Subject: Six-axis robot arm for our welding cells

We build welding cells for truck and trailer plants, run them ourselves under contract and pay for every repair. We need a six-axis welding robot arm for these cells, 200 a year.

The arm must carry 170 kg on its tool flange and reach 3168 mm from its vertical axis to the wrist centre. The three main axes should turn at 60 °/s or more and the wrist axes at 70 °/s or more. The base must swing at least 140° each way. Repeatability should be ±0.3 mm. The arms work two shifts a day, indoors, among spatter and grinding dust, and need IP40.

Our tools bolt to an ISO 9409-1-160-6-M10 face. The cells have round steel floor plates, 1.2 m across. Each has eight M24 anchors on a 980 mm circle, in four pairs at 90°, with 12° between the two anchors of a pair. Two 16 mm dowels sit on the same circle, midway in two opposite pairs. The drives and the stop circuit are in our cabinet, which gives 380 V three-phase and 12.46 kVA through two size 24B plugs, one for power and one for signals.

We move arms between plants by forklift, and the hall cranes limit us to 1600 kg. When a motor fails, our fitters must be able to change it in the cell without separating the arm's main sections.

The arms will be built by a machine shop that works with a foundry. Its boring head ends at 100 mm diameter. Motors and precision gearboxes can be bought in.

---

**What 170 kg does at three metres**

The payload weighs 1.67 kN. I take it at the flange face, 280 mm ahead of the wrist centre. The reach is made of 490 mm from the base axis to the shoulder, a 1240 mm lower arm, and a forearm 1420 mm long and 225 mm above the elbow axis: 490 + 1240 + √(1420² + 225²) = 3168 mm.

The worst static case is the lower arm leaning 75° forward with the forearm level. The payload alone then puts 1.67 × (1.20 + 1.70) = 4.8 kN·m on the shoulder. With the arm's own weight I estimate 11.8 kN·m, against 8.3 at 30° and 4.7 upright.

**Holding up the lower arm**

The shoulder reducer is rated at 5.39 kN·m, so the drive can't hold 11.8 alone. A counterweight 0.6 m behind the shoulder would need about 1300 kg to give 7.4 kN·m at 75°, which breaks the 1600 kg limit. A gas spring is compact, but its charge depends on seals that the operator would have to look after. I choose coil springs.

A cylinder rocks on trunnions in the turret and pulls a 284 mm crank on the lower arm. Crank and trunnions line up when the arm is upright, so the pull has no lever there. Three nested springs give 13 kN upright and 26 kN at 75°, where 26 × 0.284 = 7.4 kN·m. The drive is left with 11.8 − 7.4 = 4.4 kN·m at 75° and 8.3 − 3.1 = 5.2 at 30°, its worst point.

The outer spring has 21 mm wire on a 176 mm mean diameter. At 13.7 kN its stress is 8 × 13,700 × 176 / (π × 21³) = 660 MPa. That calls for hardened silicon-chrome wire, peened and preset.

**Six drives**

Every axis has a servo motor with brake and encoder, and a bought two-stage cycloidal reducer whose own bearings carry the joint. Rated torque is the lesser of motor × ratio × 0.8 and the reducer's limit.

- **J1:** 28 × 174 × 0.8 = 3.9 kN·m, peak 9.8. The payload at 3.4 m has 1970 kg·m² of inertia. If the arm adds as much again, 85 °/s takes about 0.6 s.
- **J2:** 5.39 kN·m against 5.2.
- **J3:** 4.9 kN·m. The payload asks 1.67 × 1.70 = 2.8, and forearm and wrist about 1.8 more, or 95% in all.
- **J4:** 950 N·m. With the wrist bent square, the payload asks 1.67 × 280 = 467.
- **J5:** 1118 N·m against the same 467 plus the tilting body.
- **J6:** 412 N·m, which holds the full load up to 0.25 m off the flange axis.

The speeds are 85, 70, 70, 81, 87 and 116 °/s. The fastest motor is J5's: 87 / 6 × 181.5 = 2630 rpm, below its 3000.

**A way through the turning joints**

A harness outside the base would need a large loop for 320° of swing. J1 therefore gets a hollow reducer with a fixed sleeve of 90 mm bore, and its motor stands beside it, driving through 30 and 140 teeth. J4 is built the same way with a 52 mm sleeve.

The harness twists 160° over 0.53 m in J1, or 300° per metre, and 180° over 0.75 m in J4, or 240°. The stiffest cables in it bear 385. From the shoulder to the elbow it runs in a conduit that loops over J2 and J3, held in block clamps that open. Four plugs on the elbow cover separate the wrist's harness from the arm's.

**A wrist with one cheek**

Motors at the elbow could drive J5 and J6 through nested shafts, but these need bevel gears in the wrist, whose play adds up at the tool. I put both motors in the wrist. J5's lies across it and drives a toothed belt, 32 to 48 teeth. J6's lies in the tilting body.

A fork would hold that body on both sides and close it in. A single cheek leaves one side open, and the J6 motor comes out there.

Each kilogram at the wrist centre costs J3 14 N·m, and J3 has only about 250 to spare. The wrist housing is therefore A356-T6, since iron is 2.7 times as heavy. Its payload screws go 2.7 diameters deep.

**Castings for 200 arms**

Base, turret, lower arm, elbow, collar, forearm and tilting body are sand-cast ductile iron. The process gives hollow sections, ribs and bosses in one piece, and its patterns suit 200 a year. Weldments would need many plates, and stress relief before machining.

The lower arm is a closed box with 12 mm walls. The forearm narrows to about 150 mm. The payload bends this waist by up to 1.67 kN × 1.08 m; over 173,000 mm³ that is 10 MPa. The reducer seats in base, turret, lower arm, elbow, wrist housing and tilting body are wider than the boring head's 100 mm, so they are sized with a grinding spindle. Seats on one axis are ground in one holding.

Pins and stop posts are turned from 42CrMo4. The balancer's shell is welded from S355 tube, plate and turned bosses. Brackets and flat covers are laser-cut sheet, folded where needed.

**Base, stops and supply**

Four feet carry the anchor holes and end about 540 mm from the axis. Two cast pockets, 67 mm high inside the drum, take the forks. Posts of 44 mm with polyurethane buffers are to back up the controller's limits on J1, J2 and J3. J1's can't yet do so at full speed and load: ½ × 3940 × 1.484² = 4340 J over its buffer's 28 mm make 155 kN, or 56 kN·m at 0.364 m, and 9.8 already strain the neck.

Two 24B sockets sit on the rear plate. J2 draws the most, 17.5 A on 40 A contacts. The encoder batteries hang on a small hatch in the same plate.

**Building it and repairing it**

The J1 reducer goes into the upturned turret, which is lowered onto the base and screwed from below on an open stand. The shoulder drive, lower arm, elbow, forearm and the bench-built wrist follow. The balancer is closed in a guarded press and pinned in place. The harness, the J1 motor, covers and zero plates come last.

Motors J1 to J4 come off with their gear on the shaft, J4's behind the elbow cover. J5's comes out on its plate through the belt room. A removed motor takes its brake along, so the arm must be propped first. At J3 the forearm and full payload only press down, with 1.8 + 2.8 = 4.6 kN·m, or 4.6 / 1.42 = 3.2 kN on a prop under the wrist. At J4, J5 and J6 the tool can swing down, so it must be hung up or taken off. At J2 a prop alone can't keep an empty arm from rising, though: at 75° the springs' 7.4 kN·m outdo its own 11.8 − 4.8 = 7.0.

Two M16 jack screws of class 8.8, 320 mm long, therefore come with each arm. While J2's brake still holds, the fitter levels the forearm with J3 and sets the prop under the wrist. If the lower arm leans forward, he also turns the screws through the balancer's rear cap until both touch the piston. The springs then can't draw the rod in, whatever the angle. They push with up to 26 kN, or 13 on each screw, over a free length of up to 261 mm. M12 screws would buckle at 14 kN; M16 ones stand π² × 210,000 × 1650 / 261² = 50 kN. The prop bears most with the full payload at 30° back, where the springs press down too: 4.7 − 3.6 + 3.1 = 4.2 kN·m, or 4.2 / (1.42 − 0.62) = 5.3 kN. The screws must come out before J2 is driven again.

**Check against the brief**

- **Payload 170 kg:** held at rest at the flange face, but only on estimated weights. J2 is at 5.2 of 5.39 kN·m and J3 at 95%, so a tool whose weight sits more than about 0.1 m ahead of the flange must be lighter. Both loads must be worked out again from weighed parts and the stronger J4 reducer; if J2's passes 5.39, it needs a larger reducer.
- **Reach 3168 mm:** missed in use. That is the links' stretched length; at J2's 75° limit the wrist centre stands 3125 mm out.
- **Speeds:** met, 70 °/s or more on the main axes and 81 or more on the wrist. Lifting the full load at 70 °/s asks 4.6 × 1.22 / 0.8 = 7.0 kW of J3's 5.5 kW motor, and up to 5.2 × 1.22 / 0.8 = 7.9 kW of J2's 7.5 kW motor, so both can do that only for short moves.
- **Base swing:** met, ±160°.
- **Repeatability and IP40:** to be tested, but two places fail IP40 as drawn, which lets no 1 mm wire in: the balancer's two M16 vents are open, and the elbow's side window leaves 11 mm free above and below J4's motor.
- **Two shifts:** to be tested. The springs' life isn't shown: with a curvature factor of 1.18, the outer one swings between 410 and 780 MPa at full stroke. That must be compared with the peened wire's fatigue limit, and a first set should run on a rig. Reducer life and the motors' mean load must be worked out from the welding cycle.
- **Mass:** met on an estimate of 1300 kg, and still met if the arm comes out a tenth heavier; the first one must be weighed.
- **Forklift:** pockets provided; tipping with the arm folded is to be tested.
- **Tool face, floor plate, plugs:** met, with six M10 on 160 mm, eight anchor holes in pairs and two 16 mm dowel holes on 980 mm, and two 24B sockets; the feet span about 1.08 m of the plate's 1.2.
- **12.46 kVA:** missed if J1, J2 and J3 all run at rated torque and full speed, which asks 18 kW at the joints and 23 kW of the motors. The controller must limit that.
- **Motor change in the cell:** met for all six; J2's needs a prop for 5.3 kN and the two jack screws. The J1 reducer is different: its screws are reached from below, so the arm must leave the floor.

Three more places have little or nothing to spare. The turret's neck sees an estimated 280 MPa at J1's peak torque, against a yield of 320. J4's bearings carry about 3.2 of 3.92 kN·m at rest. The wrist casting's J5 flange is hard to feed, so the first castings should be radiographed there.

The model below still lacks five changes, and each holds up its release:

1. **Neck:** thicken it, by a fatigue calculation. J1's peak returns at hard starts and stops, and such iron endures only about 220 MPa. This adds mass.
2. **Reach:** move shoulder and balancer 43 mm forward, for 3125 + 43 = 3168 mm. That loads J1 and the neck more, but not J2 or J3. The neck has to be worked out for that place, and its ribs and the harness laid out anew.
3. **J4 reducer:** choose stronger bearings, sized for the worst start and stop; lifting off at 0.22 g already takes all 3.92 kN·m. Added weight falls on J3 and still more on J2, which has only 5.39 − 5.2 = 0.19 kN·m to spare.
4. **Stops:** give J1 a longer, softer one, and work out J2's and J3's for full speed.
5. **Dust:** add filter plugs in the balancer's vents and a wiper on its rod, and close the elbow's window round J4's motor.

design.py (build123d, millimetres) builds the pieces and their assembly, and ends with product, the parts list, where each made piece names the folder of its shop programs. Its other words: bodies: what moves as one, the first standing still; joins: how the copies of a body hold; joints: a tree, each at 0 in the pose drawn; loops: pins that close a linkage; couples: gears, screws, belts and cables; springs: their two ends; order: each copy with the way it comes from, and how far; show: about six seconds of the product at work; stands: false if it is held, hung or bolted down; mounted: what a wall, door or bench holds; carries: the load of its use; yearly: how many are made in a year; spec: the ratings, loads, sizes and flows of such a product; drives: what moves each axis; tools: tool points with their payload; harnesses: wires and cables with their ends, holds and runs, cut to length. Part 1 of 4:

FILE: design.py
"""Six-axis industrial arm: 170 kg payload, 3168 mm reach, spring balancer, single-cheek wrist."""
import math
from collections import namedtuple
from functools import cache

from build123d import *


# ---------------------------------------------------------------- axes
SHOULDER_OUT, SHOULDER_UP = 490, 700
ARM_LENGTH = 1240
ELBOW_OFFSET = 225
FOREARM_REACH = 1420
FLANGE_REACH = 280
J2_POSE, J3_POSE, J4_POSE, J5_POSE = 30, 2, 10, 37  # from upright, square, level and straight

# The links' frames: forward is -x, and the lower arm lies on the -y side.
ARM = Pos(-SHOULDER_OUT, 0, SHOULDER_UP) * Rot(0, J2_POSE, 0)
ELBOW = ARM * Pos(0, 0, ARM_LENGTH) * Rot(0, J3_POSE, 0)
WRIST = ELBOW * Pos(-FOREARM_REACH, 0, ELBOW_OFFSET) * Rot(-J4_POSE, 0, 0)
HAND = WRIST * Rot(0, J5_POSE, 0)
FLOOR = Location()


def facing(way, x=0, y=0, z=0):
    """The plane through a point that looks along "+x" ... "-z"."""
    normal = [(1 if way[0] == "+" else -1) * (axis == way[1]) for axis in "xyz"]
    return Plane((x, y, z), x_dir=(0, 1, 0) if way[1] == "x" else (1, 0, 0), z_dir=normal)


def back(plane, depth=0):
    """The far side of a wall of that depth."""
    return Plane(plane.offset(-depth).origin, x_dir=plane.x_dir, z_dir=-plane.z_dir)


def radial(plane, angle, r, height):
    """The plane that looks outward from a plane's normal; its x runs along that normal."""
    return Plane(plane.location * Rot(0, 0, angle) * Plane((r, 0, height), x_dir=(0, 0, 1), z_dir=(1, 0, 0)).location)


def polar(r, angle):
    return r * math.cos(math.radians(angle)), r * math.sin(math.radians(angle))


def ring(count, pitch_d, start=None):
    return [polar(pitch_d / 2, (180 / count if start is None else start) + 360 * k / count) for k in range(count)]


def clusters(groups, count, pitch_d, step, start=0):
    return [polar(pitch_d / 2, start + 360 * g / groups + step * (k - (count - 1) / 2)) for g in range(groups) for k in range(count)]


def grid(du, dv):
    """Two or four spots, that far apart."""
    return sorted({(i * du / 2, j * dv / 2) for i in (-1, 1) for j in (-1, 1)})


def spigot(d):
    """An h7 pilot, at its lower limit."""
    return d - round(0.003 * math.sqrt(d), 2)


CENTRE = [(0, 0)]
STOCK = 3  # on cast faces that are machined
PLAY = 0.04  # off a spigot in a bored or reamed seat
PRESS = 0.02  # under a bearing's inner ring, k6; the outer ring slides in its H7 seat
WAVE_ROOM, WAVE_SHEET = 2.5, 0.7  # a wave washer behind one outer ring of each pair takes up the stack's length
LEAD = 0.8  # lead-in chamfers, and those of open holes
BEVEL = 1  # what facing leaves of the 45 degree bevel that is cast round a face whose rim a hand meets
CORD, CORD_ROOM, CORD_GROOVE = 3, 2.4, 4  # O-rings, the gap that squeezes them, and the width of a groove
RECESS = 5  # of each link over its reducer's carrier
PITCH = {3: 0.5, 4: 0.7, 5: 0.8, 6: 1, 8: 1.25, 10: 1.5, 12: 1.75, 16: 2}
CLEARANCE = {3: 3.4, 4: 4.5, 5: 5.5, 6: 6.6, 8: 9, 10: 11, 12: 13.5, 16: 17.5}
HEAD = {3: (5.5, 2.5), 4: (7, 3), 5: (8.5, 4), 6: (10, 5), 8: (13, 6), 10: (16, 8), 12: (18, 10), 16: (24, 14)}  # ISO 4762: head, key

# ---------------------------------------------------------------- drives
# Cycloidal reducers. z = 0 is the seat of the case flange; the spigot reaches "rear" behind it, the carrier's face lies "out" before it.
# The carriers are tapped to the robot maker's pattern. "ring": the bore of the O-ring on the carrier's side.
# The main bearings of J4 are specified for a tilting moment of 3920 N m; forearm, wrist and payload put 3200 on them.
Reducer = namedtuple("Reducer", "size ratio torque kg od pilot flange rear out hub bore ring case_m case_spots carrier_screws")
J1_GEAR = Reducer("500C", 37.34, 4900, 154, 570, 510, 24, 34, 96, 440, 138, 133, 16, ring(20, 546, 10), {16: clusters(3, 6, 350, 14, 60)})
J2_GEAR = Reducer("550E", 192, 5390, 72, 370, 328, 28, 52, 88, 280, 60, 124, 12, ring(24, 349), {12: clusters(3, 7, 244, 11, 30), 16: clusters(3, 2, 180, 20, 30)})
J3_GEAR = Reducer("500N", 192.75, 4900, 57.2, 325, 284, 25, 60, 77, 248, 60, 124, 12, ring(28, 304), {10: clusters(3, 6, 222, 12, 90), 16: clusters(3, 2, 166, 22, 90)})
J4_GEAR = Reducer("120C", 36.75, 1176, 20, 250, 200, 22, 20, 55, 170, 73, 68, 10, ring(14, 230), {12: clusters(3, 3, 134, 26, 30)})
J5_GEAR = Reducer("125N", 121, 1225, 13.9, 221, 186, 18, 45, 35, 160, 40, 78, 10, ring(16, 204), {10: clusters(3, 4, 108, 24, 0)})
J6_GEAR = Reducer("40E", 121, 412, 9.3, 190, 160, 16, 24, 52, 130, 40, 48, 8, ring(16, 175), {10: clusters(3, 3, 76, 34, 0)})

# AC servo motors with brake and encoder, 3000 rpm at most. z = 0 is the flange's face; the shaft points to +z.
Motor = namedtuple("Motor", "kw torque kg side length cap flange pilot spigot bolt_d m shaft shaft_length key socket terminal_box", defaults=(None,))
MOTOR_44 = Motor(4.4, 28, 26, 180, 270, 53, 18, 114.3, 4, 200, 12, 35, 79, (10, 8, 50), 26)
TerminalBox = namedtuple("TerminalBox", "height width low high sockets")
MOTOR_55 = MOTOR_44._replace(kw=5.5, torque=35, kg=30, length=295, terminal_box=TerminalBox(140, 70, -325, -162, ((176, 0, -194), (162, 0, -299))))
MOTOR_75 = MOTOR_44._replace(kw=7.5, torque=48, kg=40, length=375)
MOTOR_20 = Motor(2, 7.7, 9, 130, 200, 40, 12, 110, 5, 145, 8, 22, 55, (6, 6, 32), 20)
SHAFT_SHOULDER = 6  # before the flange
KEY_AT = 12
SOCKET_HEIGHT = 20
END_WASHER = {12: (44, 4), 8: (28, 3)}  # DIN 440

# Spur stages into the two hollow reducers. Heights lie behind the reducer's seat; bearing and seal are bore, outside, width.
Stage = namedtuple("Stage", "module pinion wheel width web dish seat spigot m spots bearing bearing_at carrier_bearing_at seal motor_at")
J1_STAGE = Stage(2, 30, 140, 22, 12, 250, 55, 126, 8, ring(8, 150), (120, 150, 16), 84, 20, (100, 120, 12), 132)
J4_STAGE = Stage(1.25, 30, 126, 15, 8, 140, 43, 80, 6, ring(6, 98), (75, 95, 10), 65, 0, (60, 80, 8), 97)
Sleeve = namedtuple("Sleeve", "bore pilot flange_d flange length m spots outlets")  # outlets: for old grease, at the reducer's lowest point
J1_SLEEVE = Sleeve(90, J1_GEAR.bore, 178, 8, 232, 6, ring(6, 160), [(-58, 0)])
J4_SLEEVE = Sleeve(52, J4_GEAR.bore, 100, 6, 141, 5, ring(4, 87), [])
SLEEVE_SPIGOT, SLEEVE_RING_AT = 12, -5


def centres(stage):
    return stage.module * (stage.pinion + stage.wheel) / 2


# J5 belt stage: HTD 5M
BELT_PITCH, BELT_TEETH, BELT_WIDTH = 5, 150, 25
MOTOR_PULLEY, INPUT_PULLEY = 32, 48
BELT_CENTRES = 274.7
BELT_BACK, BELT_LAND = 1.17, 0.57  # outside and inside the pitch line
PULLEY_WIDTH, PULLEY_RIM = 30, 1.5
J5_BEARING, J5_SEAL = (20, 42, 12), (25, 40, 7)  # two 7004 B stand back to back against the overhung belt; the shaft's end screw clamps them
J5_BEARING_AT = -6  # from the belt room's floor
CARRIER_SPIGOT, CARRIER_SEAT, CARRIER_FLANGE, CARRIER_SPOTS = 56, 5, 10, ring(4, 78)
MOTOR_PLATE_D, MOTOR_PLATE, MOTOR_PLATE_SPOTS, BELT_TAKE_UP = 198, 10, grid(56, 160), 3  # the plate covers the motor's window over all its take-up
SLOT_WASHER = (8.4, 16, 1.6)  # ISO 7089

# Where the reducers' cases and the motors sit, each in the frame of the link that holds it
J1_SEAT = facing("-z", z=256)
J2_SEAT = facing("-y", -SHOULDER_OUT, -140, SHOULDER_UP)
J3_SEAT = facing("-y", y=-193)
J4_SEAT = facing("-x", -335, 0, ELBOW_OFFSET)
J5_SEAT = facing("+y", y=-125)
J6_SEAT = facing("-x", -200)
J1_MOTOR = facing("+z", 0, centres(J1_STAGE), J1_SEAT.origin.Z + J1_STAGE.motor_at)
J2_MOTOR = back(J2_SEAT, 95)
J3_MOTOR = back(J3_SEAT, 103)
J4_MOTOR = facing("+x", J4_SEAT.origin.X + J4_STAGE.motor_at, centres(J4_STAGE), ELBOW_OFFSET)
BELT_FLOOR = back(J5_SEAT, 62)
CARRIER_FACE = BELT_FLOOR.offset(CARRIER_SEAT)
J5_MOTOR = facing("+y", BELT_CENTRES, BELT_FLOOR.origin.Y)
J6_MOTOR = back(J6_SEAT, 80)

# The carriers' faces, each in the frame of the link that is screwed to it, and that link's plate under the screw heads
J1_OUT, J1_PLATE = J1_SEAT.offset(J1_GEAR.out), 25
J2_OUT, J2_PLATE = facing("-y", y=J2_SEAT.origin.Y - J2_GEAR.out), 28
J3_OUT, J3_PLATE = facing("-y", 0, J3_SEAT.origin.Y - J3_GEAR.out, ARM_LENGTH), 22
J4_OUT, J4_PLATE = facing("-x", FOREARM_REACH + J4_SEAT.origin.X - J4_GEAR.out), 19
J5_OUT, J5_PLATE = J5_SEAT.offset(J5_GEAR.out), 10
J6_OUT, J6_PLATE = J6_SEAT.offset(J6_GEAR.out), 9

# ---------------------------------------------------------------- base
DRUM_R, DRUM_TOP, DRUM_WALL, DECK_UNDER = 311, 203, 17, 138
FOOT_TIP, FOOT_WIDTH, FOOT_HEIGHT, FOOT_ANGLES = 535, 224, 56, (45, 135, 225, 315)
ANCHOR_SPOTS, ANCHOR_D, ANCHOR_SEAT_D, ANCHOR_SINK = clusters(4, 2, 980, 12, 45), 25, 40, 10
ANCHOR_SEAT = facing("+z", z=FOOT_HEIGHT - ANCHOR_SINK)
FORK_LENGTH, FORK_OUT, FORK_LOW, FORK_HIGH, FORK_WALL = 230, 430, 66, 190, 13
CONNECTOR_BOX_HALF = 150
PANEL = facing("+x", 430, 0, 92)  # the connector plate
PANEL_SIZE, PANEL_SHEET = (280, 160), 6
PANEL_SPOTS = grid(264, 100) + grid(0, 144)
SOCKET_SPOTS, SOCKET_SCREWS = [(-52, 34), (-52, -34)], grid(130, 32)  # size 24B housings: power above, signals below
BOARD_AT, BOARD_SIZE, BOARD_SPOTS, BOARD_LIFT, BOARD_THICK = (72, 17), (90, 84), grid(80, 74), 10, 1.6
ENCODER_SOCKETS = {f"J{k + 1}": (32 * (k % 2) - 16, 18 * (k // 2) - 16) for k in range(6)}  # on the board
CELL_AT, CELL_SCREWS = (72, -46), grid(72, 0)
HATCH_SHEET, HATCH_SPOTS = 4, grid(44, 48)
EARTH_AT, EARTH_BAR, EARTH_SCREWS, EARTH_WAYS, EARTH_PITCH = (-52, 0), (104, 12, 10), grid(88, 0), 8, 8  # on a bare patch of the plate
BASE_POST = facing("+x", 197, 0, 72)  # hangs from the deck, behind the connector plate
BASE_EARTH, EARTH_LUG = Plane(BASE_POST.location * Pos(0, 46)), 2  # a ring terminal on its toothed washer
FLOOR_COVER, FLOOR_COVER_D, FLOOR_OPENING, FLOOR_COVER_SPOTS = facing("-z", z=13), 586, 552, ring(8, 570)
TROUGH = facing("+z", z=J1_OUT.origin.Z - 2)  # round the J1 reducer
TROUGH_PLUGS, TROUGH_DRAINS = ring(4, 520), ring(2, 544, 90)
GREASE_OUTLET = facing("-x", -316, -18, 174)
GREASE_RISER, FITTING_LENGTH = facing("-z", -274, GREASE_OUTLET.origin.Y, DECK_UNDER), 22  # a hose leads J1's old grease to it

# ---------------------------------------------------------------- turret
DECK_LOW, DECK_TOP = 344, 370
HUB_R, HUB_NEAR, HUB_FAR, HUB_BACK = 210, -180, -60, -48
NECK_WALL_SIDE = [(-640, 553), (-432, 411, 60), (-384, 360), (-340, 360), (-412, 430, 60), (-625, 570)]  # (x, z); it thickens toward the deck
NECK_WALL_FRONT = [(-122, 350), (20, 350), (-56, 470, 100), (-76, 580), (-174, 580), (-174, 500, 100)]  # (y, z); its foot spreads to both sides of the web
BALANCER_Y, CHEEK_GAP, CHEEK = -185, 260, 30
TRUNNION_X, TRUNNION_Z = 372, 662
NEAR_CHEEK, FAR_CHEEK = BALANCER_Y - CHEEK_GAP / 2 - CHEEK, BALANCER_Y + CHEEK_GAP / 2 + CHEEK  # their outer faces
TRUNNIONS = [facing("-y", TRUNNION_X, NEAR_CHEEK - 1, TRUNNION_Z), facing("+y", TRUNNION_X, FAR_CHEEK + 1, TRUNNION_Z)]
TRUNNION_D, TRUNNION_SEAT, PIN_FLANGE, TRUNNION_SPOTS = 50, 60, 10, ring(4, 120, 0)
TURRET_HOLDER = facing("-y", -47, NEAR_CHEEK - 3, 485)
TURRET_TAB = facing("-y", 292, NEAR_CHEEK - 3, 417)
HOLDER_SCREWS = grid(0, 48)
GUIDE_BAR, GUIDE_POSTS, GUIDE_HEIGHT = facing("+z", -222, -272, DECK_TOP), grid(0, 42), 50

# ---------------------------------------------------------------- lower arm
ELBOW_HUB_R, ARM_WALL = 165, 12
CRANK_X, CRANK_Z = 284, -12  # in line with the trunnions when the arm is upright
CRANK = facing("-y", CRANK_X, -306, CRANK_Z)
CRANK_BOSS, CRANK_SEAT, CRANK_D, CRANK_SPOTS = 88, 44, 35, ring(4, 76, 0)
ARM_PAD, ARM_HOLDER_SCREWS = Plane((0, -398, 330), x_dir=(0, 0, 1), z_dir=(0, -1, 0)), grid(0, 82)
UPPER_PAD, UPPER_HOLDER_SCREWS = Plane((34, -398, 946), x_dir=(-1, 0, 0), z_dir=(0, -1, 0)), grid(0, 20)
HUB_HOLDER, HUB_HOLDER_SCREWS = Plane((0, -304, ARM_LENGTH - 12), x_dir=(0, 0, 1), z_dir=(0, -1, 0)), grid(0, 26)
STAND_OFF = Plane((92, -250, 520), x_dir=(0, 0, 1), z_dir=(0, 1, 0))
CORE_WINDOWS, CORE_WINDOW_D, CORE_COVER_SPOTS = [facing("+y", -10, -234, 400), facing("+y", -10, -256, 860)], 110, ring(4, 132)

# ---------------------------------------------------------------- end stops
# A post stands in a bored socket, which takes the blow; its screw only keeps it in. Its buffer meets a cast lug just past each end of the range.
J1_STOP, ARM_STOPS = facing("+z", 364, 14, 304), [facing("+y", -13, -186, 249), facing("+y", -6.5, -202, ARM_LENGTH - 226)]
STOP_D, STOP_SOCKET, STOP_BOSS, STOP_HEAD, STOP_SCREW_AT = 44, 60, 98, 4, 21
BUFFER_D, J1_BUFFER_D, BUFFER_LENGTH = 70, 100, 30

# ---------------------------------------------------------------- balancer: z runs from the trunnions to the crank
CRANK_PIN = (ARM * Pos(CRANK_X, BALANCER_Y, CRANK_Z)).position
TRUNNION = Vector(TRUNNION_X, BALANCER_Y, TRUNNION_Z)
BALANCER = Plane(TRUNNION, x_dir=(0, -1, 0), z_dir=CRANK_PIN - TRUNNION).location
EYE_AT = (CRANK_PIN - TRUNNION).length
SHELL_D, SHELL_BORE, SHELL_REAR, SHELL_FRONT = 219, 203, -280, 380
CAP_PLATE, CAP_SPIGOT, CAP_FLATS, CAP_CORNER = 25, 3, 232, 46
CAP_AT = SHELL_FRONT + CAP_PLATE - CAP_SPIGOT
CAP_SPOTS = grid(204, 132) + grid(132, 204)
BOSS_D, BOSS_FROM, BOSS_TO = 72, 101, 128
LIFTING_PAD_D, LIFTING_PAD_TO = 64, 124
GUIDE_RING_D, GUIDE_RING_FLANGE, GUIDE_RING_NOSE, GUIDE_RING_SPOTS = 87, 10, 22, ring(6, 120)
ROD_D, ROD_BORE, ROD_LENGTH, ROD_THREAD, ROD_PITCH = 50, 32, 750, 45, 1.5
EYE_NECK, EYE_SHANK, EYE_THREAD, EYE_PITCH, EYE_WIDTH, EYE_NUT = 85, 140, 36, 3, 25, 18  # ISO 12240-4, series E
PISTON_D, PISTON_LENGTH, SPRING_PILOT, SEAT_FLOOR = 198, 26, 18, 6
PISTON_BACK, PISTON_HOLLOW, OUTER_FOOT, GUIDE_FOOT, INNER_FOOT = -16, -6, -4, 5, 10  # its steps, from the rod's rear end; it reaches back over the rear cap's boss
ROD_REAR = EYE_AT - EYE_NECK - ROD_LENGTH
# Three nested springs of alternate hands give 13 kN upright and 26 kN at full lean. The piston's steps and the front seat's rib centre them.
# They are of hardened silicon-chrome wire, peened and preset: plain wire would take a set at full lean.
# The outer one is too stout to buckle; the inner one slides on a guide tube and the core spring in it
Spring = namedtuple("Spring", "wire outer coils free hand seat foot")  # seat: how far behind the front cap it bears; foot: its step on the piston
SPRINGS = {"Outer": Spring(21, 197, 14, 950, "right", 0, OUTER_FOOT), "Inner": Spring(16, 145, 18, 880, "left", SEAT_FLOOR, INNER_FOOT),
           "Core": Spring(11, 96, 27.5, 860, "right", SEAT_FLOOR, INNER_FOOT)}
OUTER_SPRING, INNER_SPRING, CORE_SPRING = SPRINGS.values()
SPRING_GRADE = "silicon-chrome steel 54SiCrV6, hardened and tempered to 1800 MPa"
RIB_OUTSIDE, RIB_INSIDE = OUTER_SPRING.outer - 2 * OUTER_SPRING.wire - 2, INNER_SPRING.outer + 2
CORE_PILOT = CORE_SPRING.outer - 2 * CORE_SPRING.wire - 2
SPRING_GUIDE_BORE, SPRING_GUIDE_D, SPRING_GUIDE_COLLAR, SPRING_GUIDE_LENGTH = 100, 109, 148, 360
GUIDE_ROD_D, GUIDE_ROD_LENGTH, REAR_CAP, REAR_BOSS = 30, 330, 12, 60
ROD_BUSH, GUIDE_BUSH, TRUNNION_BUSH = (50, 55, 40), (30, 34, 30), (50, 55, 25)
ROD_CHROME = 0.015
ROD_GROUND, GUIDE_ROD_GROUND = ROD_D - PLAY - 2 * ROD_CHROME, GUIDE_ROD_D - PLAY  # f7 when finished, for ISO 3547 bushes, which close as they are pressed in

# ---------------------------------------------------------------- elbow, forearm, wrist
BOX_HALF, BOX_FRONT, BOX_REAR, BOX_WALL = 135, -255, 10, 12
ELBOW_BOSS_R, J4_DRUM_R = 188, 134
ELBOW_COVER = facing("+x", BOX_REAR, 0, ELBOW_OFFSET)
ELBOW_COVER_SPOTS = [(-124, -20), (-122, 72), (-30, 148), (48, 148), (112, 92)]
# The wrist's harness ends in four sockets on that cover, which pass through the J4 sleeve: place and thread
WRIST_SOCKETS = {"J5 power": ((-38, 20), 20), "J6 power": ((-38, 56), 20), "J5 encoder": ((-2, 20), 16), "J6 encoder": ((-2, 56), 16)}
PANEL_SOCKET_REAR, PANEL_SOCKET_MOUTH, TIE_POST_AT, TIE_POST_LENGTH = 24, 20, (0, -12), 140
CONDUIT_CAP, ROOF_BOSS = facing("+z", -26, -30, 384), facing("+z", -196, -36, 365)
COLLAR_D, COLLAR_SKIRT, COLLAR_LENGTH, COLLAR_BORE = 274, 49, 95, 160  # the skirt ends clear of the drum's cast rim
FOREARM = J4_OUT.offset(COLLAR_LENGTH)
FOREARM_LENGTH, FOREARM_SPIGOT, FOREARM_PLAY, WRIST_PILOT = 380, 6, 0.15, 140
ROOT_FLANGE, ROOT_SPOTS = 22, clusters(4, 4, 182, 12)
TIP_FLANGE, TIP_SPOTS = 48, clusters(4, 3, 174, 13)
DOWEL, ROOT_DOWEL, TIP_DOWEL = (8, 20), polar(93, 45), polar(86, 45)  # one in each flange
NECK = back(FOREARM.offset(FOREARM_LENGTH))
BULKHEAD, BULKHEAD_SPOTS = NECK.offset(-16), ring(4, 122)
CHEEK_R, CHEEK_TAIL_R, CHEEK_TAIL = 149, 116, 280
COVER, COVER_DEPTH, COVER_WALL, COVER_LUG = facing("-y", y=-222), 29, 5, 10
COVER_SPOTS = [(-140, 0), (CHEEK_TAIL + 107, 0), (38, 136), (38, -136), (220, 115), (220, -115)]
COVER_PLUGS = [(98, 66), (214, -54)]
POCKET_HALF, POCKET_WALL = 104, 16
POCKET_RIM, EAR_TIP = 60, 128
POCKET_FRONT, POCKET_BLEND = 196, 25  # the pocket's walls run round into the cheek and the neck
HAND_R, HAND_HALF, HAND_WALL, HAND_DISC_R = 94, 82, 9, 110
HAND_POST, HAND_POST_LENGTH = facing("+y", 24, 62, HAND_HALF), 90  # the J6 leads are tied to it
FLANGE_D, FLANGE_SKIRT = 200, 45
FLANGE_PLATE = FLANGE_REACH + J6_OUT.origin.X
TOOL_SPOTS, TOOL_DOWEL, TOOL_RECESS = ring(6, 160), polar(80, 0), (100, 8)  # ISO 9409-1-160-6-M10

# ---------------------------------------------------------------- sheet brackets
# Z brackets: the foot's screws lie on x = 0, the web stands at x = "web_at"; foot, web and top each span (y0, y1).
Bracket = namedtuple("Bracket", "t heel web_at rise reach foot web top foot_holes top_holes")
Clamp = namedtuple("Clamp", "group bore width half spots")  # DIN 3015-1 block clamps
SMALL_CLAMP, MEDIUM_CLAMP, LARGE_CLAMP = Clamp("1A", 8, 37, 13.5, grid(0, 20)), Clamp("3", 22, 50, 18, grid(0, 33)), Clamp("4", 26.9, 59, 21, grid(0, 40))
CLAMP_LENGTH, CLAMP_PLATE = 30, 3
ARM_HOLDER = Bracket(4, 14, 24, 32, 42, (-55, 55), (-27, 27), (-27, 27), ARM_HOLDER_SCREWS, [])
UPPER_HOLDER = Bracket(4, 14, 22, 32, 92, (-21, 21), (-21, 21), (-21, 21), UPPER_HOLDER_SCREWS, [])
HUB_BRACKET = Bracket(5, 16, 26, 116, 56, (-26, 44), (-26, 44), (-26, 104), HUB_HOLDER_SCREWS, [(68, 84), (49, 84)])
TURRET_BRACKET = Bracket(4, 18, 22, 88, 54, (-35, 35), (-35, 35), (-97, 35), HOLDER_SCREWS, [])
CABLE_BRACKET = Bracket(6, 20, 30, 252, 62, (-40, 40), (-40, 40), (-40, 56), HOLDER_SCREWS, [(72, 25 + v) for _, v in LARGE_CLAMP.spots])
COVER_SHEET, BAR_SHEET, TAB_SHEET = 2, 5, 8

# Harness clamps: link, the face that each stands on (the bundle runs along its x), size
CLAMPS = {
    "Base": (FLOOR, BASE_POST, MEDIUM_CLAMP),
    "Swivel": (FLOOR, Plane((0, -MEDIUM_CLAMP.half, 680), x_dir=(0, 0, 1), z_dir=(0, 1, 0)), MEDIUM_CLAMP),
    "Shoulder": (FLOOR, Plane((-245, HUB_BACK, 815), x_dir=(0, 0, 1), z_dir=(0, 1, 0)), LARGE_CLAMP),
    "Arm": (ARM, Plane(STAND_OFF.location * Pos(72, 25, CABLE_BRACKET.rise)), LARGE_CLAMP),
    "Elbow": (ELBOW, Plane((140, 3, -125), x_dir=(0, 0, 1), z_dir=(0, 1, 0)), LARGE_CLAMP),
    "Wrist": (WRIST, facing("+z", 290, 92, POCKET_WALL - POCKET_HALF), SMALL_CLAMP),
}

ZERO_MARKS = {axis: (radial(fixed, angle, *plate_at), radial(turning, angle, *hole_at)) for axis, angle, fixed, plate_at, turning, hole_at in (
    ("J1", 53, Plane.XY, (DRUM_R, 187), Plane.XY, (300, 218)),
    ("J2", 171, J2_SEAT, (HUB_R + 1, -24), J2_OUT, (HUB_R, -32)),
    ("J3", 35, J3_SEAT, (180, 4), J3_OUT, (ELBOW_HUB_R, -32)),
    ("J4", -45, J4_SEAT, (J4_DRUM_R + 1, -15), Plane.XY, (COLLAR_D / 2, -44)),
    ("J5", -90, J5_SEAT, (137, -17), J5_OUT, (HAND_DISC_R, 7)),
    ("J6", -90, J6_SEAT, (HAND_R + 1, -15), Plane.XY, (FLANGE_D / 2, -20)))}

# Holes that M10x1 taper plugs close, with their depths: the grease ports, and clamping holes in the base's trough and under the hub holder
J5_OUTLET = radial(J5_SEAT, -112.5, CHEEK_R - 1, -56)  # old grease leaves outside the belt room
PORTS = {
    "base": [(GREASE_OUTLET, 44), *[(Plane(TROUGH.location * Pos(*spot)), 22) for spot in TROUGH_PLUGS]],
    "turret": [(facing("+z", 175, 110, DECK_TOP), 30), (facing("+z", -175, 110, DECK_TOP), 30),
               (facing("+y", -SHOULDER_OUT, HUB_BACK, SHOULDER_UP + 122), 36), (facing("+y", -SHOULDER_OUT, -45, SHOULDER_UP - 122), 40)],
    "arm": [(J2_OUT.offset(40), 44), *[(facing("-y", u, HUB_HOLDER.origin.Y, ARM_LENGTH + v), 38) for u, v in ((28, 23), (-31, -19), (-31, -3))]],
    "elbow": [*[(facing("+y", u, -96, v), 28) for u, v in grid(224, 80)], *[(facing("+x", -242, -68, ELBOW_OFFSET + v), 26) for _, v in grid(0, 72)],
              (facing("-y", -296, -J4_DRUM_R, ELBOW_OFFSET), 52)],
    "wrist": [*[(facing("-y", 0, BELT_FLOOR.origin.Y - STOCK, side * 62), 18) for side in (-1, 1)], (J5_OUTLET, 78)],
    "hand": [(facing("-y", -162, -HAND_R), 30), (facing("+y", -162, HAND_R), 30), (facing("-z", -101, 20, -HAND_HALF), 14)],
}


# ================================================================ modelling helpers
def rounded(points):
    """A closed outline from corners (u, v) or (u, v, radius): each becomes one point, or the start, middle and end of its arc."""
    corners = []
    for before, corner, after in zip(points[-1:] + points[:-1], points, points[1:] + points[:1]):
        p = Vector(corner[:2])
        if len(corner) == 2:
            corners.append([p])
            continue
        a, b = (Vector(before[:2]) - p).normalized(), (Vector(after[:2]) - p).normalized()
        half = math.acos(a.dot(b)) / 2
        run, rise = corner[2] / math.tan(half), corner[2] / math.sin(half) - corner[2]
        corners.append([p + a * run, p + (a + b).normalized() * rise, p + b * run])
    return corners


def sketch(points):
    corners = rounded(points)
    edges = []
    for corner, following in zip(corners, corners[1:] + corners[:1]):
        if len(corner) == 3:
            edges.append(Edge.make_three_point_arc(*corner))
        if (following[0] - corner[-1]).length > 1e-6:
            edges.append(Edge.make_line(corner[-1], following[0]))
    return Face(Wire(edges))


def box(u0, u1, v0, v1, r=0):
    return [(u, v, r) if r else (u, v) for u, v in ((u0, v0), (u1, v0), (u1, v1), (u0, v1))]


def oblong(width, height, r=0, at=(0, 0)):
    return box(at[0] - width / 2, at[0] + width / 2, at[1] - height / 2, at[1] + height / 2, r)


def octagon(flats, corner, *r):
    a, b = flats / 2, flats / 2 - corner
    return [(u, v, *r) for u, v in ((a, -b), (a, b), (b, a), (-b, a), (-a, b), (-a, -b), (-b, -a), (b, -a))]


def egg(r0, r1, length):
    """Two circles, length apart, and their tangents."""
    angle = math.degrees(math.acos((r0 - r1) / length))
    (a, b), (c, d) = polar(r0, angle), polar(r1, angle)
    return Face(Wire([Edge.make_three_point_arc((a, b), (-r0, 0), (a, -b)), Edge.make_line((a, -b), (length + c, -d)),
                      Edge.make_three_point_arc((length + c, -d), (length + r1, 0), (length + c, d)), Edge.make_line((length + c, d), (a, b))]))


def pad(plane, outline, low, high, edge=0, mode=Mode.ADD):
    """Extrudes an outline between two heights over a plane; edge rounds both rims."""
    face = plane.offset(low) * (outline if isinstance(outline, Face) else sketch(outline))
    solid = extrude(face, amount=high - low, dir=plane.z_dir, mode=Mode.PRIVATE).solid()
    if edge:
        solid = solid.fillet(edge, [e for e in solid.edges() if abs((e @ 0 - e @ 1).dot(plane.z_dir)) < 1e-6])
    add(solid, mode=mode)


def slab(axis, low, high, outline, edge=0, mode=Mode.ADD):
    """The same along an axis: the outline is in (y, z), (x, z) or (x, y)."""
    if axis == "y":
        pad(facing("-y"), outline, -high, -low, edge, mode)
    else:
        pad(facing("+" + axis), outline, low, high, edge, mode)


def turned(profile, plane=Plane.XY, mode=Mode.ADD):
    """Revolves a profile of (radius, height) about the plane's normal."""
    revolve(plane.location * (Plane.XZ * sketch(profile)), Axis(plane.origin, plane.z_dir), mode=mode)


def pattern(plane, spots, profile, mode=Mode.ADD):
    """One revolved profile at each spot of a plane."""
    solid = Solid.revolve(Plane.XZ * sketch(profile), 360, Axis.Z)
    add([plane.location * Pos(*spot) * solid for spot in spots], mode=mode)


def boss(plane, d, low, high, spots=CENTRE, edge=0, mode=Mode.ADD):
    pattern(plane, spots, [(0, low), (d / 2, low), (d / 2, high, edge) if edge else (d / 2, high), (0, high)], mode)


def bore(plane, d, low, high, spots=CENTRE):
    boss(plane, d, low, high, spots, mode=Mode.SUBTRACT)


def bevelled(r):
    """The rim of a round cast face with its stock, from the flank to the top."""
    return [(r, -BEVEL), (r - BEVEL - STOCK, STOCK)]


def faced_boss(plane, d, low):
    turned([(0, low), (d / 2, low), *bevelled(d / 2), (0, STOCK)], plane)


def faced_pad(plane, outline, low):
    solid = extrude(plane.offset(low) * sketch(outline), amount=STOCK - low, dir=plane.z_dir, mode=Mode.PRIVATE).solid()
    add(solid.chamfer(BEVEL + STOCK, None, solid.edges().group_by(Axis(plane.origin, plane.z_dir))[-1]))


def contour(steps, side, lead=LEAD):
    """(radius, height) along a turned face from [z, d, z, d, ..., z]; side is 1 outside and -1 inside. Each free corner is chamfered."""
    points = []
    for k in range(1, len(steps), 2):
        z0, d, z1 = steps[k - 1:k + 2]
        for z, other, way in ((z0, k - 2, 1), (z1, k + 2, -1)):
            drop = 0 if d == 0 else side * (d - steps[other]) / 2 if 0 < other < len(steps) else 2 * lead
            c = min(lead, drop / 2)
            points += [(d / 2 - side * c, z), (d / 2, z + way * c)][::way] if drop > 0 else [(d / 2, z)]
    return points


Round = namedtuple("Round", "outside inside")


def stepped(outside, inside=None, lead=LEAD):
    return Round(contour(outside, 1, lead), contour(inside, -1, lead) if inside else [(0, outside[0]), (0, outside[-1])])


def lathe(shape, mode=Mode.ADD):
    turned(shape.outside + shape.inside[::-1], mode=mode)


# ---------------------------------------------------------------- machined features
# Each lies on a plane that looks at the tool. The programs are written from the same lists.
Cut = namedtuple("Cut", "kind name plane spots d depth above rough pitch", defaults=(0, 0, 0))


def faced(name, plane, d, inner=0, above=STOCK):
    return Cut("face", name, plane, CENTRE, d, 0, above, inner)


def flat(name, plane, width, height, cutter=20, above=STOCK):
    """A rectangle with the corners that its cutter leaves."""
    return Cut("flat", name, plane, CENTRE, (width, height), 0, above, cutter)


def seat(name, plane, d, depth, cored):
    """An H7 bore with a lead-in."""
    # Over 100, where the boring head ends, it is sized with a grinding spindle
    return Cut("seat", name, plane, CENTRE, d, depth, 0, cored)


def drilled(name, plane, spots, d, depth, above=0):
    return Cut("drill", name, plane, spots, d, depth, above)


def reamed(name, plane, spots, d, depth):
    return Cut("ream", name, plane, spots, d, depth)


def spotfaced(name, plane, spots, d, above):
    return Cut("spotface" if d < 30 else "counterbore", name, plane, spots, d, 0, above)


def countersunk(name, plane, spots, d):
    """Breaks the mouths of holes of that diameter."""
    return Cut("countersink", name, plane, spots, d, LEAD)


def both_mouths(holes, wall):
    return [countersunk(holes.name, holes.plane, holes.spots, holes.d), countersunk(holes.name, back(holes.plane, wall), [(u, -v) for u, v in holes.spots], holes.d)]


def tapped(name, plane, spots, m, depth, pitch=0, drill_depth=0):
    pitch = pitch or PITCH[m]
    return Cut("tap", name, plane, spots, m, depth, 0, drill_depth or depth + 3 * pitch, pitch)


def machine(cuts):
    tools = []
    for cut in cuts:
        if cut.kind == "flat":
            tools.append([cut.plane.location * Solid.extrude(sketch(oblong(*cut.d, cut.rough / 2)), (0, 0, cut.above + 0.5))])
            continue
        r, top = cut.d / 2, cut.above + 0.5
        point = math.tan(math.radians(31))
        if cut.kind == "seat":
            wall = [(0, -cut.depth), (r, -cut.depth), (r, -LEAD), (r + LEAD + top, top)]
        elif cut.kind == "countersink":
            wall = [(0, -2 * LEAD), (r - LEAD, -2 * LEAD), (r + LEAD + top, top)]
        elif cut.kind == "tap":
            core, deep = r - cut.pitch / 2, cut.rough
            wall = [(0, -deep - core * point), (core, -deep), (core, -cut.depth), (r, -cut.depth), (r, top)]
        else:
            wall = [(0, -cut.depth - (r * point if cut.kind in ("drill", "ream") else 0)), (r, -cut.depth), (r, top)]
        solid = Solid.revolve(Plane.XZ * sketch(wall + [(0, top)]), 360, Axis.Z)
        tools.append([cut.plane.location * Pos(*spot) * solid for spot in cut.spots])
    for tool in tools:
        add(tool, mode=Mode.SUBTRACT, clean=False)


def case_cuts(name, plane, gear, thread_depth=0):
    """Where a reducer's case sits: flange face, pilot bore with the O-ring on its floor, screws."""
    return [faced(name + " flange face", plane, gear.od + 2, gear.pilot - 2 * STOCK),
            seat(name + " pilot", plane, gear.pilot, gear.rear + CORD_ROOM, gear.pilot - 28),
            tapped(name + " case screws", plane, gear.case_spots, gear.case_m, thread_depth or 2 * gear.case_m + 4)]


def case_room(gear, floor):
    """The cored profile behind that seat, down to a floor."""
    r, ledge = gear.pilot / 2, STOCK - gear.rear - CORD_ROOM
    return [(r - STOCK, STOCK), (r - STOCK, ledge), (r - 12, ledge), (r - 12, -floor, 5), (0, -floor)]


def carrier_cuts(name, plane, gear, plate, relief, skin=2):
    """Where a link is screwed to a reducer's carrier."""
    cuts = [seat(name + " carrier recess", back(plane, RECESS), gear.hub, RECESS, relief)]
    if gear.ring > relief:
        cuts.append(faced(name + " O-ring step", back(plane, -CORD_ROOM), gear.ring + 2 * CORD, relief, CORD_ROOM))
    for m, spots in gear.carrier_screws.items():
        cuts += [spotfaced(f"{name} M{m} heads", plane.offset(plate), spots, HEAD[m][0] + 2, skin),
                 drilled(f"{name} M{m} holes", back(plane), [(u, -v) for u, v in spots], CLEARANCE[m], plate + 1)]
    return cuts


def motor_core(motor):
    return round(motor.pilot) - 14


def motor_cuts(name, plane, motor, cutter=20, cored=0):
    """The pilot bore takes the whole spigot, whose end presses on the O-ring."""
    return [flat(name + " motor face", plane, motor.side + 4, motor.side + 4, cutter),
            seat(name + " motor pilot", plane, motor.pilot, motor.spigot + CORD_ROOM, cored or motor_core(motor)),
            tapped(name + " motor screws", plane, ring(4, motor.bolt_d), motor.m, motor.m + 8)]


def stage_cuts(name, plane, stage, cored):
    """The housing's seats for the centre gear's bearing and the sleeve's seal."""
    mouth, depth = plane.offset(-stage.bearing_at), stage.bearing[2] + WAVE_ROOM
    return [faced(name + " bearing boss", mouth, stage.bearing[1] + 34, cored),
            seat(name + " bearing seat", mouth, stage.bearing[1], depth, cored),
            seat(name + " seal seat", mouth.offset(-depth), stage.seal[1], stage.seal[2] + 2, cored)]


def port_cuts(link):
    return [tapped("grease port", plane, CENTRE, 10, 11, 1, depth) for plane, depth in PORTS[link]]


def clamp_cut(name):
    return tapped("harness clamp", CLAMPS[name][1], CLAMPS[name][2].spots, 6, 13)


def stop_core(plane):
    bore(plane, STOP_D - 8, STOCK - STOP_SOCKET, 10)


def stop_cuts(plane):
    return [faced("stop pad", plane, 84, STOP_D - 10), seat("stop socket", plane, STOP_D, STOP_SOCKET, 0), tapped("stop screw", plane.offset(-STOP_SOCKET), CENTRE, 12, 23)]


def zero_pad(axis, depth=8):
    pad(ZERO_MARKS[axis][0], oblong(26, 32, 3), -depth, 0)


def index_hole(axis):
    return drilled("index hole", ZERO_MARKS[axis][1], CENTRE, 3, 4)


def dowel_hole(plane, spot):
    return reamed("dowel", plane, [spot], DOWEL[0], DOWEL[1] / 2 + 2)


def finished(casting, cuts):
    with BuildPart() as piece:
        add(casting)
        machine(cuts)
    return piece.part


# ================================================================ castings
@cache
def base_casting():
    inner, deck = DRUM_R - DRUM_WALL, J1_OUT.origin.Z
    half = FOOT_WIDTH / 2
    with BuildPart() as foot:
        slab("z", -STOCK, 80, [(270, -half), (FOOT_TIP - 35, -half, 14), (FOOT_TIP, 35 - half, 14), (FOOT_TIP, half - 35, 14), (FOOT_TIP - 35, half, 14), (270, half)])
        slab("y", -half, half, [(270, -STOCK), (FOOT_TIP, -STOCK), (FOOT_TIP, FOOT_HEIGHT), (420, FOOT_HEIGHT, 120), (270, 78)], mode=Mode.INTERSECT)
        fillet([e for e in foot.edges() if e.bounding_box().min.Z > 50 and (abs(e.center().Y) > 70 or e.center().X > 500)], 6)
        chamfer([e for e in foot.edges().group_by(Axis.Z)[0] if e.center().X > DRUM_R], BEVEL + STOCK)
        slab("y", -14, 14, [(290, 50), (440, 50), (330, 104, 30), (290, 135)], 6)
        slab("z", -20, 38, box(318, 446, 20 - half, half - 20, 20), 10, Mode.SUBTRACT)
    with BuildPart() as base:
        turned([(0, 10), (DRUM_R + 1, 10, 4), (DRUM_R - 3, DRUM_TOP, 6), (0, DRUM_TOP)])
        add([Rot(0, 0, angle) * foot.part for angle in FOOT_ANGLES])
        slab("x", -316, -290, box(-42, 42, 128, DRUM_TOP - 3, 8), 3)  # pad of the grease outlet
        zero_pad("J1")
        slab("x", 240, 364, box(-CONNECTOR_BOX_HALF, CONNECTOR_BOX_HALF, 10, 198, 12), 6)  # connector box
        pad(PANEL, oblong(*PANEL_SIZE, 10), -80, 0)
        faced_boss(J1_STOP, 72, -136)  # the stop's tower and its buttress
        pad(facing("+x", *J1_STOP.origin), [(-72, -136), (72, -136), (28, -40), (-28, -40)], -26, 26, 5)
        stop_core(J1_STOP)
        for side in (-1, 1):  # fork-lift pockets
            out, w = side * FORK_OUT, side * FORK_WALL
            slab("x", -FORK_LENGTH / 2, FORK_LENGTH / 2, [(side * 270, FORK_LOW), (out, FORK_LOW, 12), (out, FORK_HIGH, 12), (side * 270, FORK_HIGH), (side * 270, FORK_HIGH - FORK_WALL),
                                                          (out - w, FORK_HIGH - FORK_WALL, 8), (out - w, FORK_LOW + FORK_WALL, 8), (side * 270, FORK_LOW + FORK_WALL)], 3)
        # The deck that carries the J1 reducer, with the cable room under it
        turned([(0, -10), (inner + 1, -10), (inner + 1, 10), (FLOOR_OPENING / 2, 10), (FLOOR_OPENING / 2, 30), (inner + 1, 34), (inner - 1, DECK_UNDER, 12), (204, DECK_UNDER), (198, DECK_UNDER - 5), (152, DECK_UNDER - 5), (146, DECK_UNDER), (100, DECK_UNDER, 8),
                (100, deck - 3), (140, deck - 3), (146, deck + RECESS + STOCK), (236, deck + RECESS + STOCK), (244, deck - 2), (inner - 3, deck - 2, 8), (inner - 3, 220), (0, 220)], mode=Mode.SUBTRACT)
        for side in (-1, 1):  # the forks pass through the drum's flanks
            slab("x", -188, 188, box(*sorted((side * 237, side * 250)), FORK_LOW, 150))
            slab("z", FORK_LOW, FORK_LOW + FORK_WALL, [(-186, side * 240), (186, side * 240), (110, side * 287), (0, side * 304), (-110, side * 287)])
            slab("x", -200, 200, box(*sorted((side * 250, side * 340)), FORK_LOW + FORK_WALL, 146, 14), mode=Mode.SUBTRACT)
        slab("x", 240, 440, box(-124, 124, 28, DECK_UNDER - 2, 10), mode=Mode.SUBTRACT)
        pad(PANEL, oblong(PANEL_SIZE[0] - 32, PANEL_SIZE[1] - 32, 10), -112, 10, mode=Mode.SUBTRACT)
        slab("x", 316, 350, box(-124, 124, 100, 183, 10), 8, Mode.SUBTRACT)
        pad(BASE_POST, box(-22, 22, -32, 72, 8), -24, 0)
        pad(GREASE_RISER, box(-22, 15, -15, 15, 6), -52, -10)
    return base.part


BASE_TOOLING = [drilled("plugged holes, first used for clamping", TROUGH, TROUGH_PLUGS, 8, 22)]
BASE_CUTS = [
    *[flat("sole", Plane(Rot(0, 0, angle) * facing("-z", 403).location), 280, 238) for angle in FOOT_ANGLES],
    faced("rim of the J1 recess", back(J1_OUT, RECESS), 490, 280), *carrier_cuts("J1", J1_OUT, J1_GEAR, J1_PLATE, 280), *stop_cuts(J1_STOP),
    faced("floor cover's ledge", FLOOR_COVER, FLOOR_COVER_D + 4, FLOOR_OPENING), tapped("floor cover", FLOOR_COVER, FLOOR_COVER_SPOTS, 5, 10),
    spotfaced("anchor heads", ANCHOR_SEAT, ANCHOR_SPOTS, ANCHOR_SEAT_D, ANCHOR_SINK), countersunk("anchor heads' seats", ANCHOR_SEAT.offset(ANCHOR_SINK), ANCHOR_SPOTS, ANCHOR_SEAT_D),
]
BASE_JIG = [drilled("M24 anchors", ANCHOR_SEAT, ANCHOR_SPOTS, ANCHOR_D, FOOT_HEIGHT - 6), countersunk("M24 anchors", ANCHOR_SEAT, ANCHOR_SPOTS, ANCHOR_D),
            reamed("floor dowels", facing("-z"), ring(2, 980, 45), 16, 24),
            drilled("drains into the fork pockets", TROUGH, TROUGH_DRAINS, 8, 14), tapped("grease riser", GREASE_RISER, CENTRE, 10, 11, 1, 39),
            tapped("connector plate", PANEL, PANEL_SPOTS, 6, 14), tapped("earth", BASE_EARTH, CENTRE, 6, 12), clamp_cut("Base"), *port_cuts("base")]


def make_base():
    return finished(base_casting(), BASE_CUTS + BASE_JIG)


def neck_wall():
    """The neck's sloping front wall, which takes J1's torque from the hub to the deck."""
    with BuildPart() as wall:
        slab("y", HUB_NEAR, 30, NECK_WALL_SIDE)
        slab("x", -650, -330, NECK_WALL_FRONT, mode=Mode.INTERSECT)
        fillet([e for e in wall.edges() if abs((e @ 0 - e @ 1).Z) > 1], 5)
    return wall.part


@cache
def turret_casting():
    x, z = -SHOULDER_OUT, SHOULDER_UP
    horn = [(266, DECK_LOW, 12), (484, 684, 72), (404, 772, 64)]  # the cheeks' rear edge, round the trunnion
    with BuildPart() as turret:
        # Skirt, with a notch at each screw of the J1 reducer, and the deck
        turned([(0, 208), (300, 208), (300, 236), (306, 238), (306, 256), (300, 258), (322, 263, 3), (322, 277, 4), (304, 286, 12), (290, DECK_LOW + 4), (0, DECK_LOW + 4)])
        add([Rot(0, 0, -math.degrees(math.atan2(v, u))) * Solid.make_box(40, 36, 35, Plane((275, -18, 200))) for u, v in J1_GEAR.case_spots], mode=Mode.SUBTRACT)
        slab("z", DECK_LOW, DECK_TOP, [(-392, 60, 14), (-392, -125, 14), (-218, NEAR_CHEEK + 4, 8), (262, NEAR_CHEEK + 4, 8), (262, -150, 40), (304, -60, 60), (304, 170, 100),
                                       (200, 326, 30), (-200, 326, 30)], 4)
        for flanks in ((32, 56), (-22, -6), (-84, -60)):  # the outer ribs meet the J1 stop
            slab("y", *flanks, [(-388, DECK_LOW + 4), (-318, 268), (-270, 268), (-270, DECK_LOW + 4)], 3)
        # Neck: a web, the sloping front wall and five ribs
        slab("y", -70, -45, [(-374, 360), (-245, 360), (-245, 745), (x, 745), (-600, 560), (-596, 532), (-424, 418)], 4)
        add(neck_wall())
        for rib, top in ((-368, 545), (-313, 610), (-254, 470)):
            slab("x", rib - 9, rib + 9, [(-150, 360), (-56, 360), (-56, top + 40), (-150, top)], 4)
        for rib in (-335, -200):
            slab("x", rib - 9, rib + 9, [(-52, 360), (70, 360), (-52, 590)], 4)
        # Shoulder hub, with the motor's pad, the stop lugs and the sling horn
        turned([(0, -HUB_NEAR), (HUB_R, -HUB_NEAR, 2), (HUB_R, -HUB_FAR, 14), (150, -HUB_FAR), (142, -HUB_BACK, 4), (0, -HUB_BACK)], facing("-y", x, 0, z))
        faced_pad(J2_MOTOR, oblong(182, 182, 22), -10)
        slab("y", HUB_NEAR + 1, -128, [(x - 195, z + 8), (x - 290, z + 8, 8), (x - 290, z - 26, 12), (x - 160, z - 126)], 5)
        slab("y", -148, -100, [(x - 44, z + 195), (x + 34, z + 195), (x + 8, z + 280, 9), (x - 20, z + 280, 9)], 6)
        pad(J2_SEAT, [polar(203, 56.2), polar(239, 53.1), polar(239, 42), polar(203, 32)], -12, 39, 3)  # low enough for the rod end to pass
        zero_pad("J2")
        # Near cheek, with a sunk panel
        slab("y", NEAR_CHEEK, NEAR_CHEEK + CHEEK, [(-218, DECK_LOW, 6), *horn, (218, 746, 46), (196, 518, 185), (-218, 532, 92)], 4)
        slab("y", NEAR_CHEEK - 10, NEAR_CHEEK + 8, [(-196, 374, 10), (258, 374, 10), (440, 660, 20), (390, 748, 30), (238, 726, 30), (216, 496, 205), (-196, 508, 72)], 5, Mode.SUBTRACT)
        pad(TURRET_HOLDER, oblong(50, 82, 8), -20, 0, 2)
        pad(TURRET_TAB, box(-44, 18, -40, 40, 8), -28, 0, 2)
        # Far cheek, arched over the cable way
        slab("y", FAR_CHEEK - CHEEK, FAR_CHEEK - 6, [(-285, DECK_LOW + 4), (268, DECK_LOW + 4), horn[1], (410, 744, 50), (-285, 746)], 4)
        slab("y", FAR_CHEEK - CHEEK - 8, FAR_CHEEK - 10, box(-270, 300, 722, 748, 6), 4)
        slab("y", -80, 0, [(-125, DECK_TOP), (135, DECK_TOP), (135, 520, 90), (-125, 520, 90)], mode=Mode.SUBTRACT)
        slab("y", FAR_CHEEK - CHEEK + 1, FAR_CHEEK - 7, [(55, 735), (135, 735), (95, 812, 22)], 4)
        bore(facing("+y", 95, 0, 765), 20, -70, 0)  # lifting eye
        for name in ("Swivel", "Shoulder"):
            pad(CLAMPS[name][1], box(-76, 18, -40, 40, 8), -20, 0)
        for plane in TRUNNIONS:
            faced_boss(plane, 164, -CHEEK + 2)
        faced_pad(J1_MOTOR, oblong(182, 182, 22), -24)
        boss(Plane.XY, 150, DECK_LOW, 384, edge=6)
        # Rooms of the two reducers
        turned([(0, 60), (288, 60), (288, STOCK), *case_room(J1_GEAR, 90)[:3], (243, -54, 8), (276, -54, 12), (272, -90, 12), (96, -90),
                (90, STOCK - J1_STAGE.bearing_at), (53, STOCK - J1_STAGE.bearing_at), (53, -140), (0, -140)], J1_SEAT, Mode.SUBTRACT)
        turned([(0, 45), (188, 45), (188, STOCK), *case_room(J2_GEAR, 62)], J2_SEAT, Mode.SUBTRACT)
        for plane in (J1_MOTOR, J2_MOTOR):
            bore(plane, motor_core(MOTOR_44), -50, 10)
        for plane in TRUNNIONS:
            bore(plane, TRUNNION_SEAT - 8, -40, 10)
        bore(facing("+y", CRANK_PIN.X, 0, CRANK_PIN.Z), 30, -90, 0)  # for the key of the crank pin's screw
    return turret.part


TURRET_TOOLING = [drilled("drain and clamping holes", facing("+z", z=DECK_TOP), [(225, -280), (-165, -290), (240, -240), (-360, 20)], 8, 30),
                  drilled("clamping holes", facing("+y", y=FAR_CHEEK - 6), [(-150, -690), (120, -690), (-60, -690), (-150, -580), (80, -600), (140, -640)], 8, 28)]

TURRET_CUTS = [
    *case_cuts("J1", J1_SEAT, J1_GEAR), *stage_cuts("J1", J1_SEAT, J1_STAGE, 106), *motor_cuts("J1", J1_MOTOR, MOTOR_44),
    *case_cuts("J2", J2_SEAT, J2_GEAR), *motor_cuts("J2", J2_MOTOR, MOTOR_75),
    *[cut for plane in TRUNNIONS for cut in (faced("trunnion boss", plane, 168, 50), seat("trunnion seat", plane, TRUNNION_SEAT, CHEEK + 2, TRUNNION_SEAT - 8),
                                             tapped("trunnion screws", plane, TRUNNION_SPOTS, 10, 19))],
]
TURRET_JIG = [tapped("holder", TURRET_HOLDER, HOLDER_SCREWS, 8, 16), tapped("tab", TURRET_TAB, HOLDER_SCREWS, 8, 16), tapped("guide posts", GUIDE_BAR, GUIDE_POSTS, 8, 18),
              clamp_cut("Swivel"), clamp_cut("Shoulder"), index_hole("J1"), *port_cuts("turret"),
              *[cut for holes, wall in zip(TURRET_TOOLING, (DECK_TOP - DECK_LOW, CHEEK - 6)) for cut in both_mouths(holes, wall)]]


def make_turret():
    return finished(turret_casting(), TURRET_TOOLING + TURRET_CUTS + TURRET_JIG)


def arm_beam(wall):
    """The waisted, bowed beam between the hubs, or the room that a wall leaves in it."""
    with BuildPart() as beam:
        with BuildSketch(facing("-y", y=-150)):
            with BuildLine():
                r0, r1 = HUB_R - wall, ELBOW_HUB_R - wall
                (a, b), (c, d) = polar(r0, 9), polar(r1, -6)
                for side in (-1, 1):
                    Spline((side * a, b), (side * (156 - wall), 480), (side * (143 - wall), 860), (side * c, ARM_LENGTH + d), tangents=[polar(1, 90 + side * 9), polar(1, 90 - side * 6)])
                ThreePointArc((-a, b), (0, -r0), (a, b))
                ThreePointArc((-c, ARM_LENGTH + d), (0, ARM_LENGTH + r1), (c, ARM_LENGTH + d))
            make_face()
        extrude(amount=260, dir=(0, -1, 0))
        with BuildSketch(Plane.YZ):
            with BuildLine():
                outer = ThreePointArc((wall - 282, -220), (wall - 380, 660), (wall - 308, 1415))
                inner = ThreePointArc((-160 - wall, -220), (-266 - wall, 780), (-236 - wall, 1415))
                Line(outer @ 0, inner @ 0)
                Line(outer @ 1, inner @ 1)
            make_face()
        extrude(amount=HUB_R + 10, both=True, mode=Mode.INTERSECT)
        fillet([e for e in beam.edges() if (e @ 0 - e @ 1).cross(Vector(0, 1, 0)).length > 1], 9)
        if wall:
            slab("y", -400, -150, box(-HUB_R, HUB_R, 120, ARM_LENGTH - 100), mode=Mode.INTERSECT)
            bore(facing("-y"), 2 * HUB_R - 6, 150, 400)
            bore(facing("-y", z=ARM_LENGTH), 2 * ELBOW_HUB_R + 2, 150, 400)
    return beam.part


@cache
def lower_arm_casting():
    with BuildPart() as arm:
        add(arm_beam(0))
        add(arm_beam(ARM_WALL), mode=Mode.SUBTRACT)
        boss(J2_OUT, 2 * HUB_R - 1, -45, 20)
        boss(J3_OUT, 2 * ELBOW_HUB_R - 1, -37, 10)
        slab("y", HUB_NEAR - 3, -100, box(-300, 300, -300, 300), mode=Mode.SUBTRACT)
        # The balancer's crank
        pad(CRANK, [(-110, -95), (-40, -52, 60), (52, -52, 50), (52, 52, 50), (-30, 52, 60), (-100, 115)], -CRANK_BOSS, -3, 6)
        faced_boss(CRANK, 98, -12)
        # Each hub: a dish with a boss and three ribs outside, the reducer's room inside
        for plane, gear, plate, rim, ribs, top in ((J2_OUT, J2_GEAR, J2_PLATE, 182, 90, 40), (J3_OUT, J3_GEAR, J3_PLATE, 144, 30, 34)):
            turned([(0, plate + 2), (rim, plate + 2, 10), (rim + 12, 150), (0, 150)], plane, Mode.SUBTRACT)
            boss(plane, 124, plate, top, edge=4)
            for k in range(3):
                pad(Plane(plane.location * Rot(0, 0, ribs + 120 * k)), box(50, rim + 8, -6, 6), plate - 4, top - 2, 3)
            r = gear.pilot / 2 + 4
            turned([(0, -60), (r, -60), (r, -RECESS, 3), (58, -RECESS), (52, 6), (0, 6)], plane, Mode.SUBTRACT)
        pattern(ARM_PAD, ARM_HOLDER_SCREWS, [(0, -40), (22, -40), (15, 0, 2), (0, 0)])
        turned([(0, -38), (30, -38), (23, 0, 2), (0, 0)], UPPER_PAD)
        faced_pad(STAND_OFF, oblong(50, 84, 10), -22)
        for plane in ARM_STOPS:
            turned([(0, -STOP_BOSS), (18, -STOP_BOSS), (46, -66), *bevelled(38.5), (0, STOCK)], plane)
            stop_core(plane)
        for plane in CORE_WINDOWS:
            faced_boss(plane, 152, -24)
            bore(plane, CORE_WINDOW_D, -45, 10)
        bore(CRANK, CRANK_SEAT - 8, -100, 10)
    return arm.part


ARM_TOOLING = [drilled("plugged holes, first used for clamping", plane, CENTRE, 8, depth) for plane, depth in PORTS["arm"]]
ARM_CUTS = [
    *carrier_cuts("J2", J2_OUT, J2_GEAR, J2_PLATE, 104), *carrier_cuts("J3", J3_OUT, J3_GEAR, J3_PLATE, 104),
    faced("crank boss", CRANK, 102, 34), seat("crank pin seat", CRANK, CRANK_SEAT, CRANK_BOSS + 1, CRANK_SEAT - 8), tapped("crank pin screws", CRANK, CRANK_SPOTS, 8, 18),
    flat("cable bracket pad", STAND_OFF, 64, 98), tapped("cable bracket", STAND_OFF, HOLDER_SCREWS, 8, 14),
    *[cut for plane in ARM_STOPS for cut in stop_cuts(plane)],
    *[cut for plane in CORE_WINDOWS for cut in (faced("core window", plane, 156, CORE_WINDOW_D), tapped("cover screws", plane, CORE_COVER_SPOTS, 5, 12))],
]
ARM_JIG = [tapped("holder", ARM_PAD, ARM_HOLDER_SCREWS, 8, 16), tapped("upper holder", UPPER_PAD, UPPER_HOLDER_SCREWS, 8, 16), tapped("hub holder", HUB_HOLDER, HUB_HOLDER_SCREWS, 8, 14),
           index_hole("J2"), index_hole("J3"), *port_cuts("arm")]


def make_lower_arm():
    return finished(lower_arm_casting(), ARM_CUTS + ARM_JIG)


def elbow_box(wall):
    """The box behind the J4 drum, whose roof rises to the rear, or the room in it."""
    half = BOX_HALF - wall
    with BuildPart() as part:
        loft([facing("+x", x) * sketch([(-half, 48 + wall), (half, 48 + wall), (half, 322 - wall / 2, 20), (50, ridge - wall, 30), (-35, ridge - wall, 30), (-half, eaves - wall / 2, 20)])
              for x, eaves, ridge in ((BOX_FRONT + wall, 256, 346), (BOX_REAR + wall / 100, 306, 386))], ruled=True)
        if wall:
            bore(facing("+y"), 304, -200, 200)
            bore(facing("+y"), 2 * ELBOW_BOSS_R - 8, -200, 2)
    return part.part
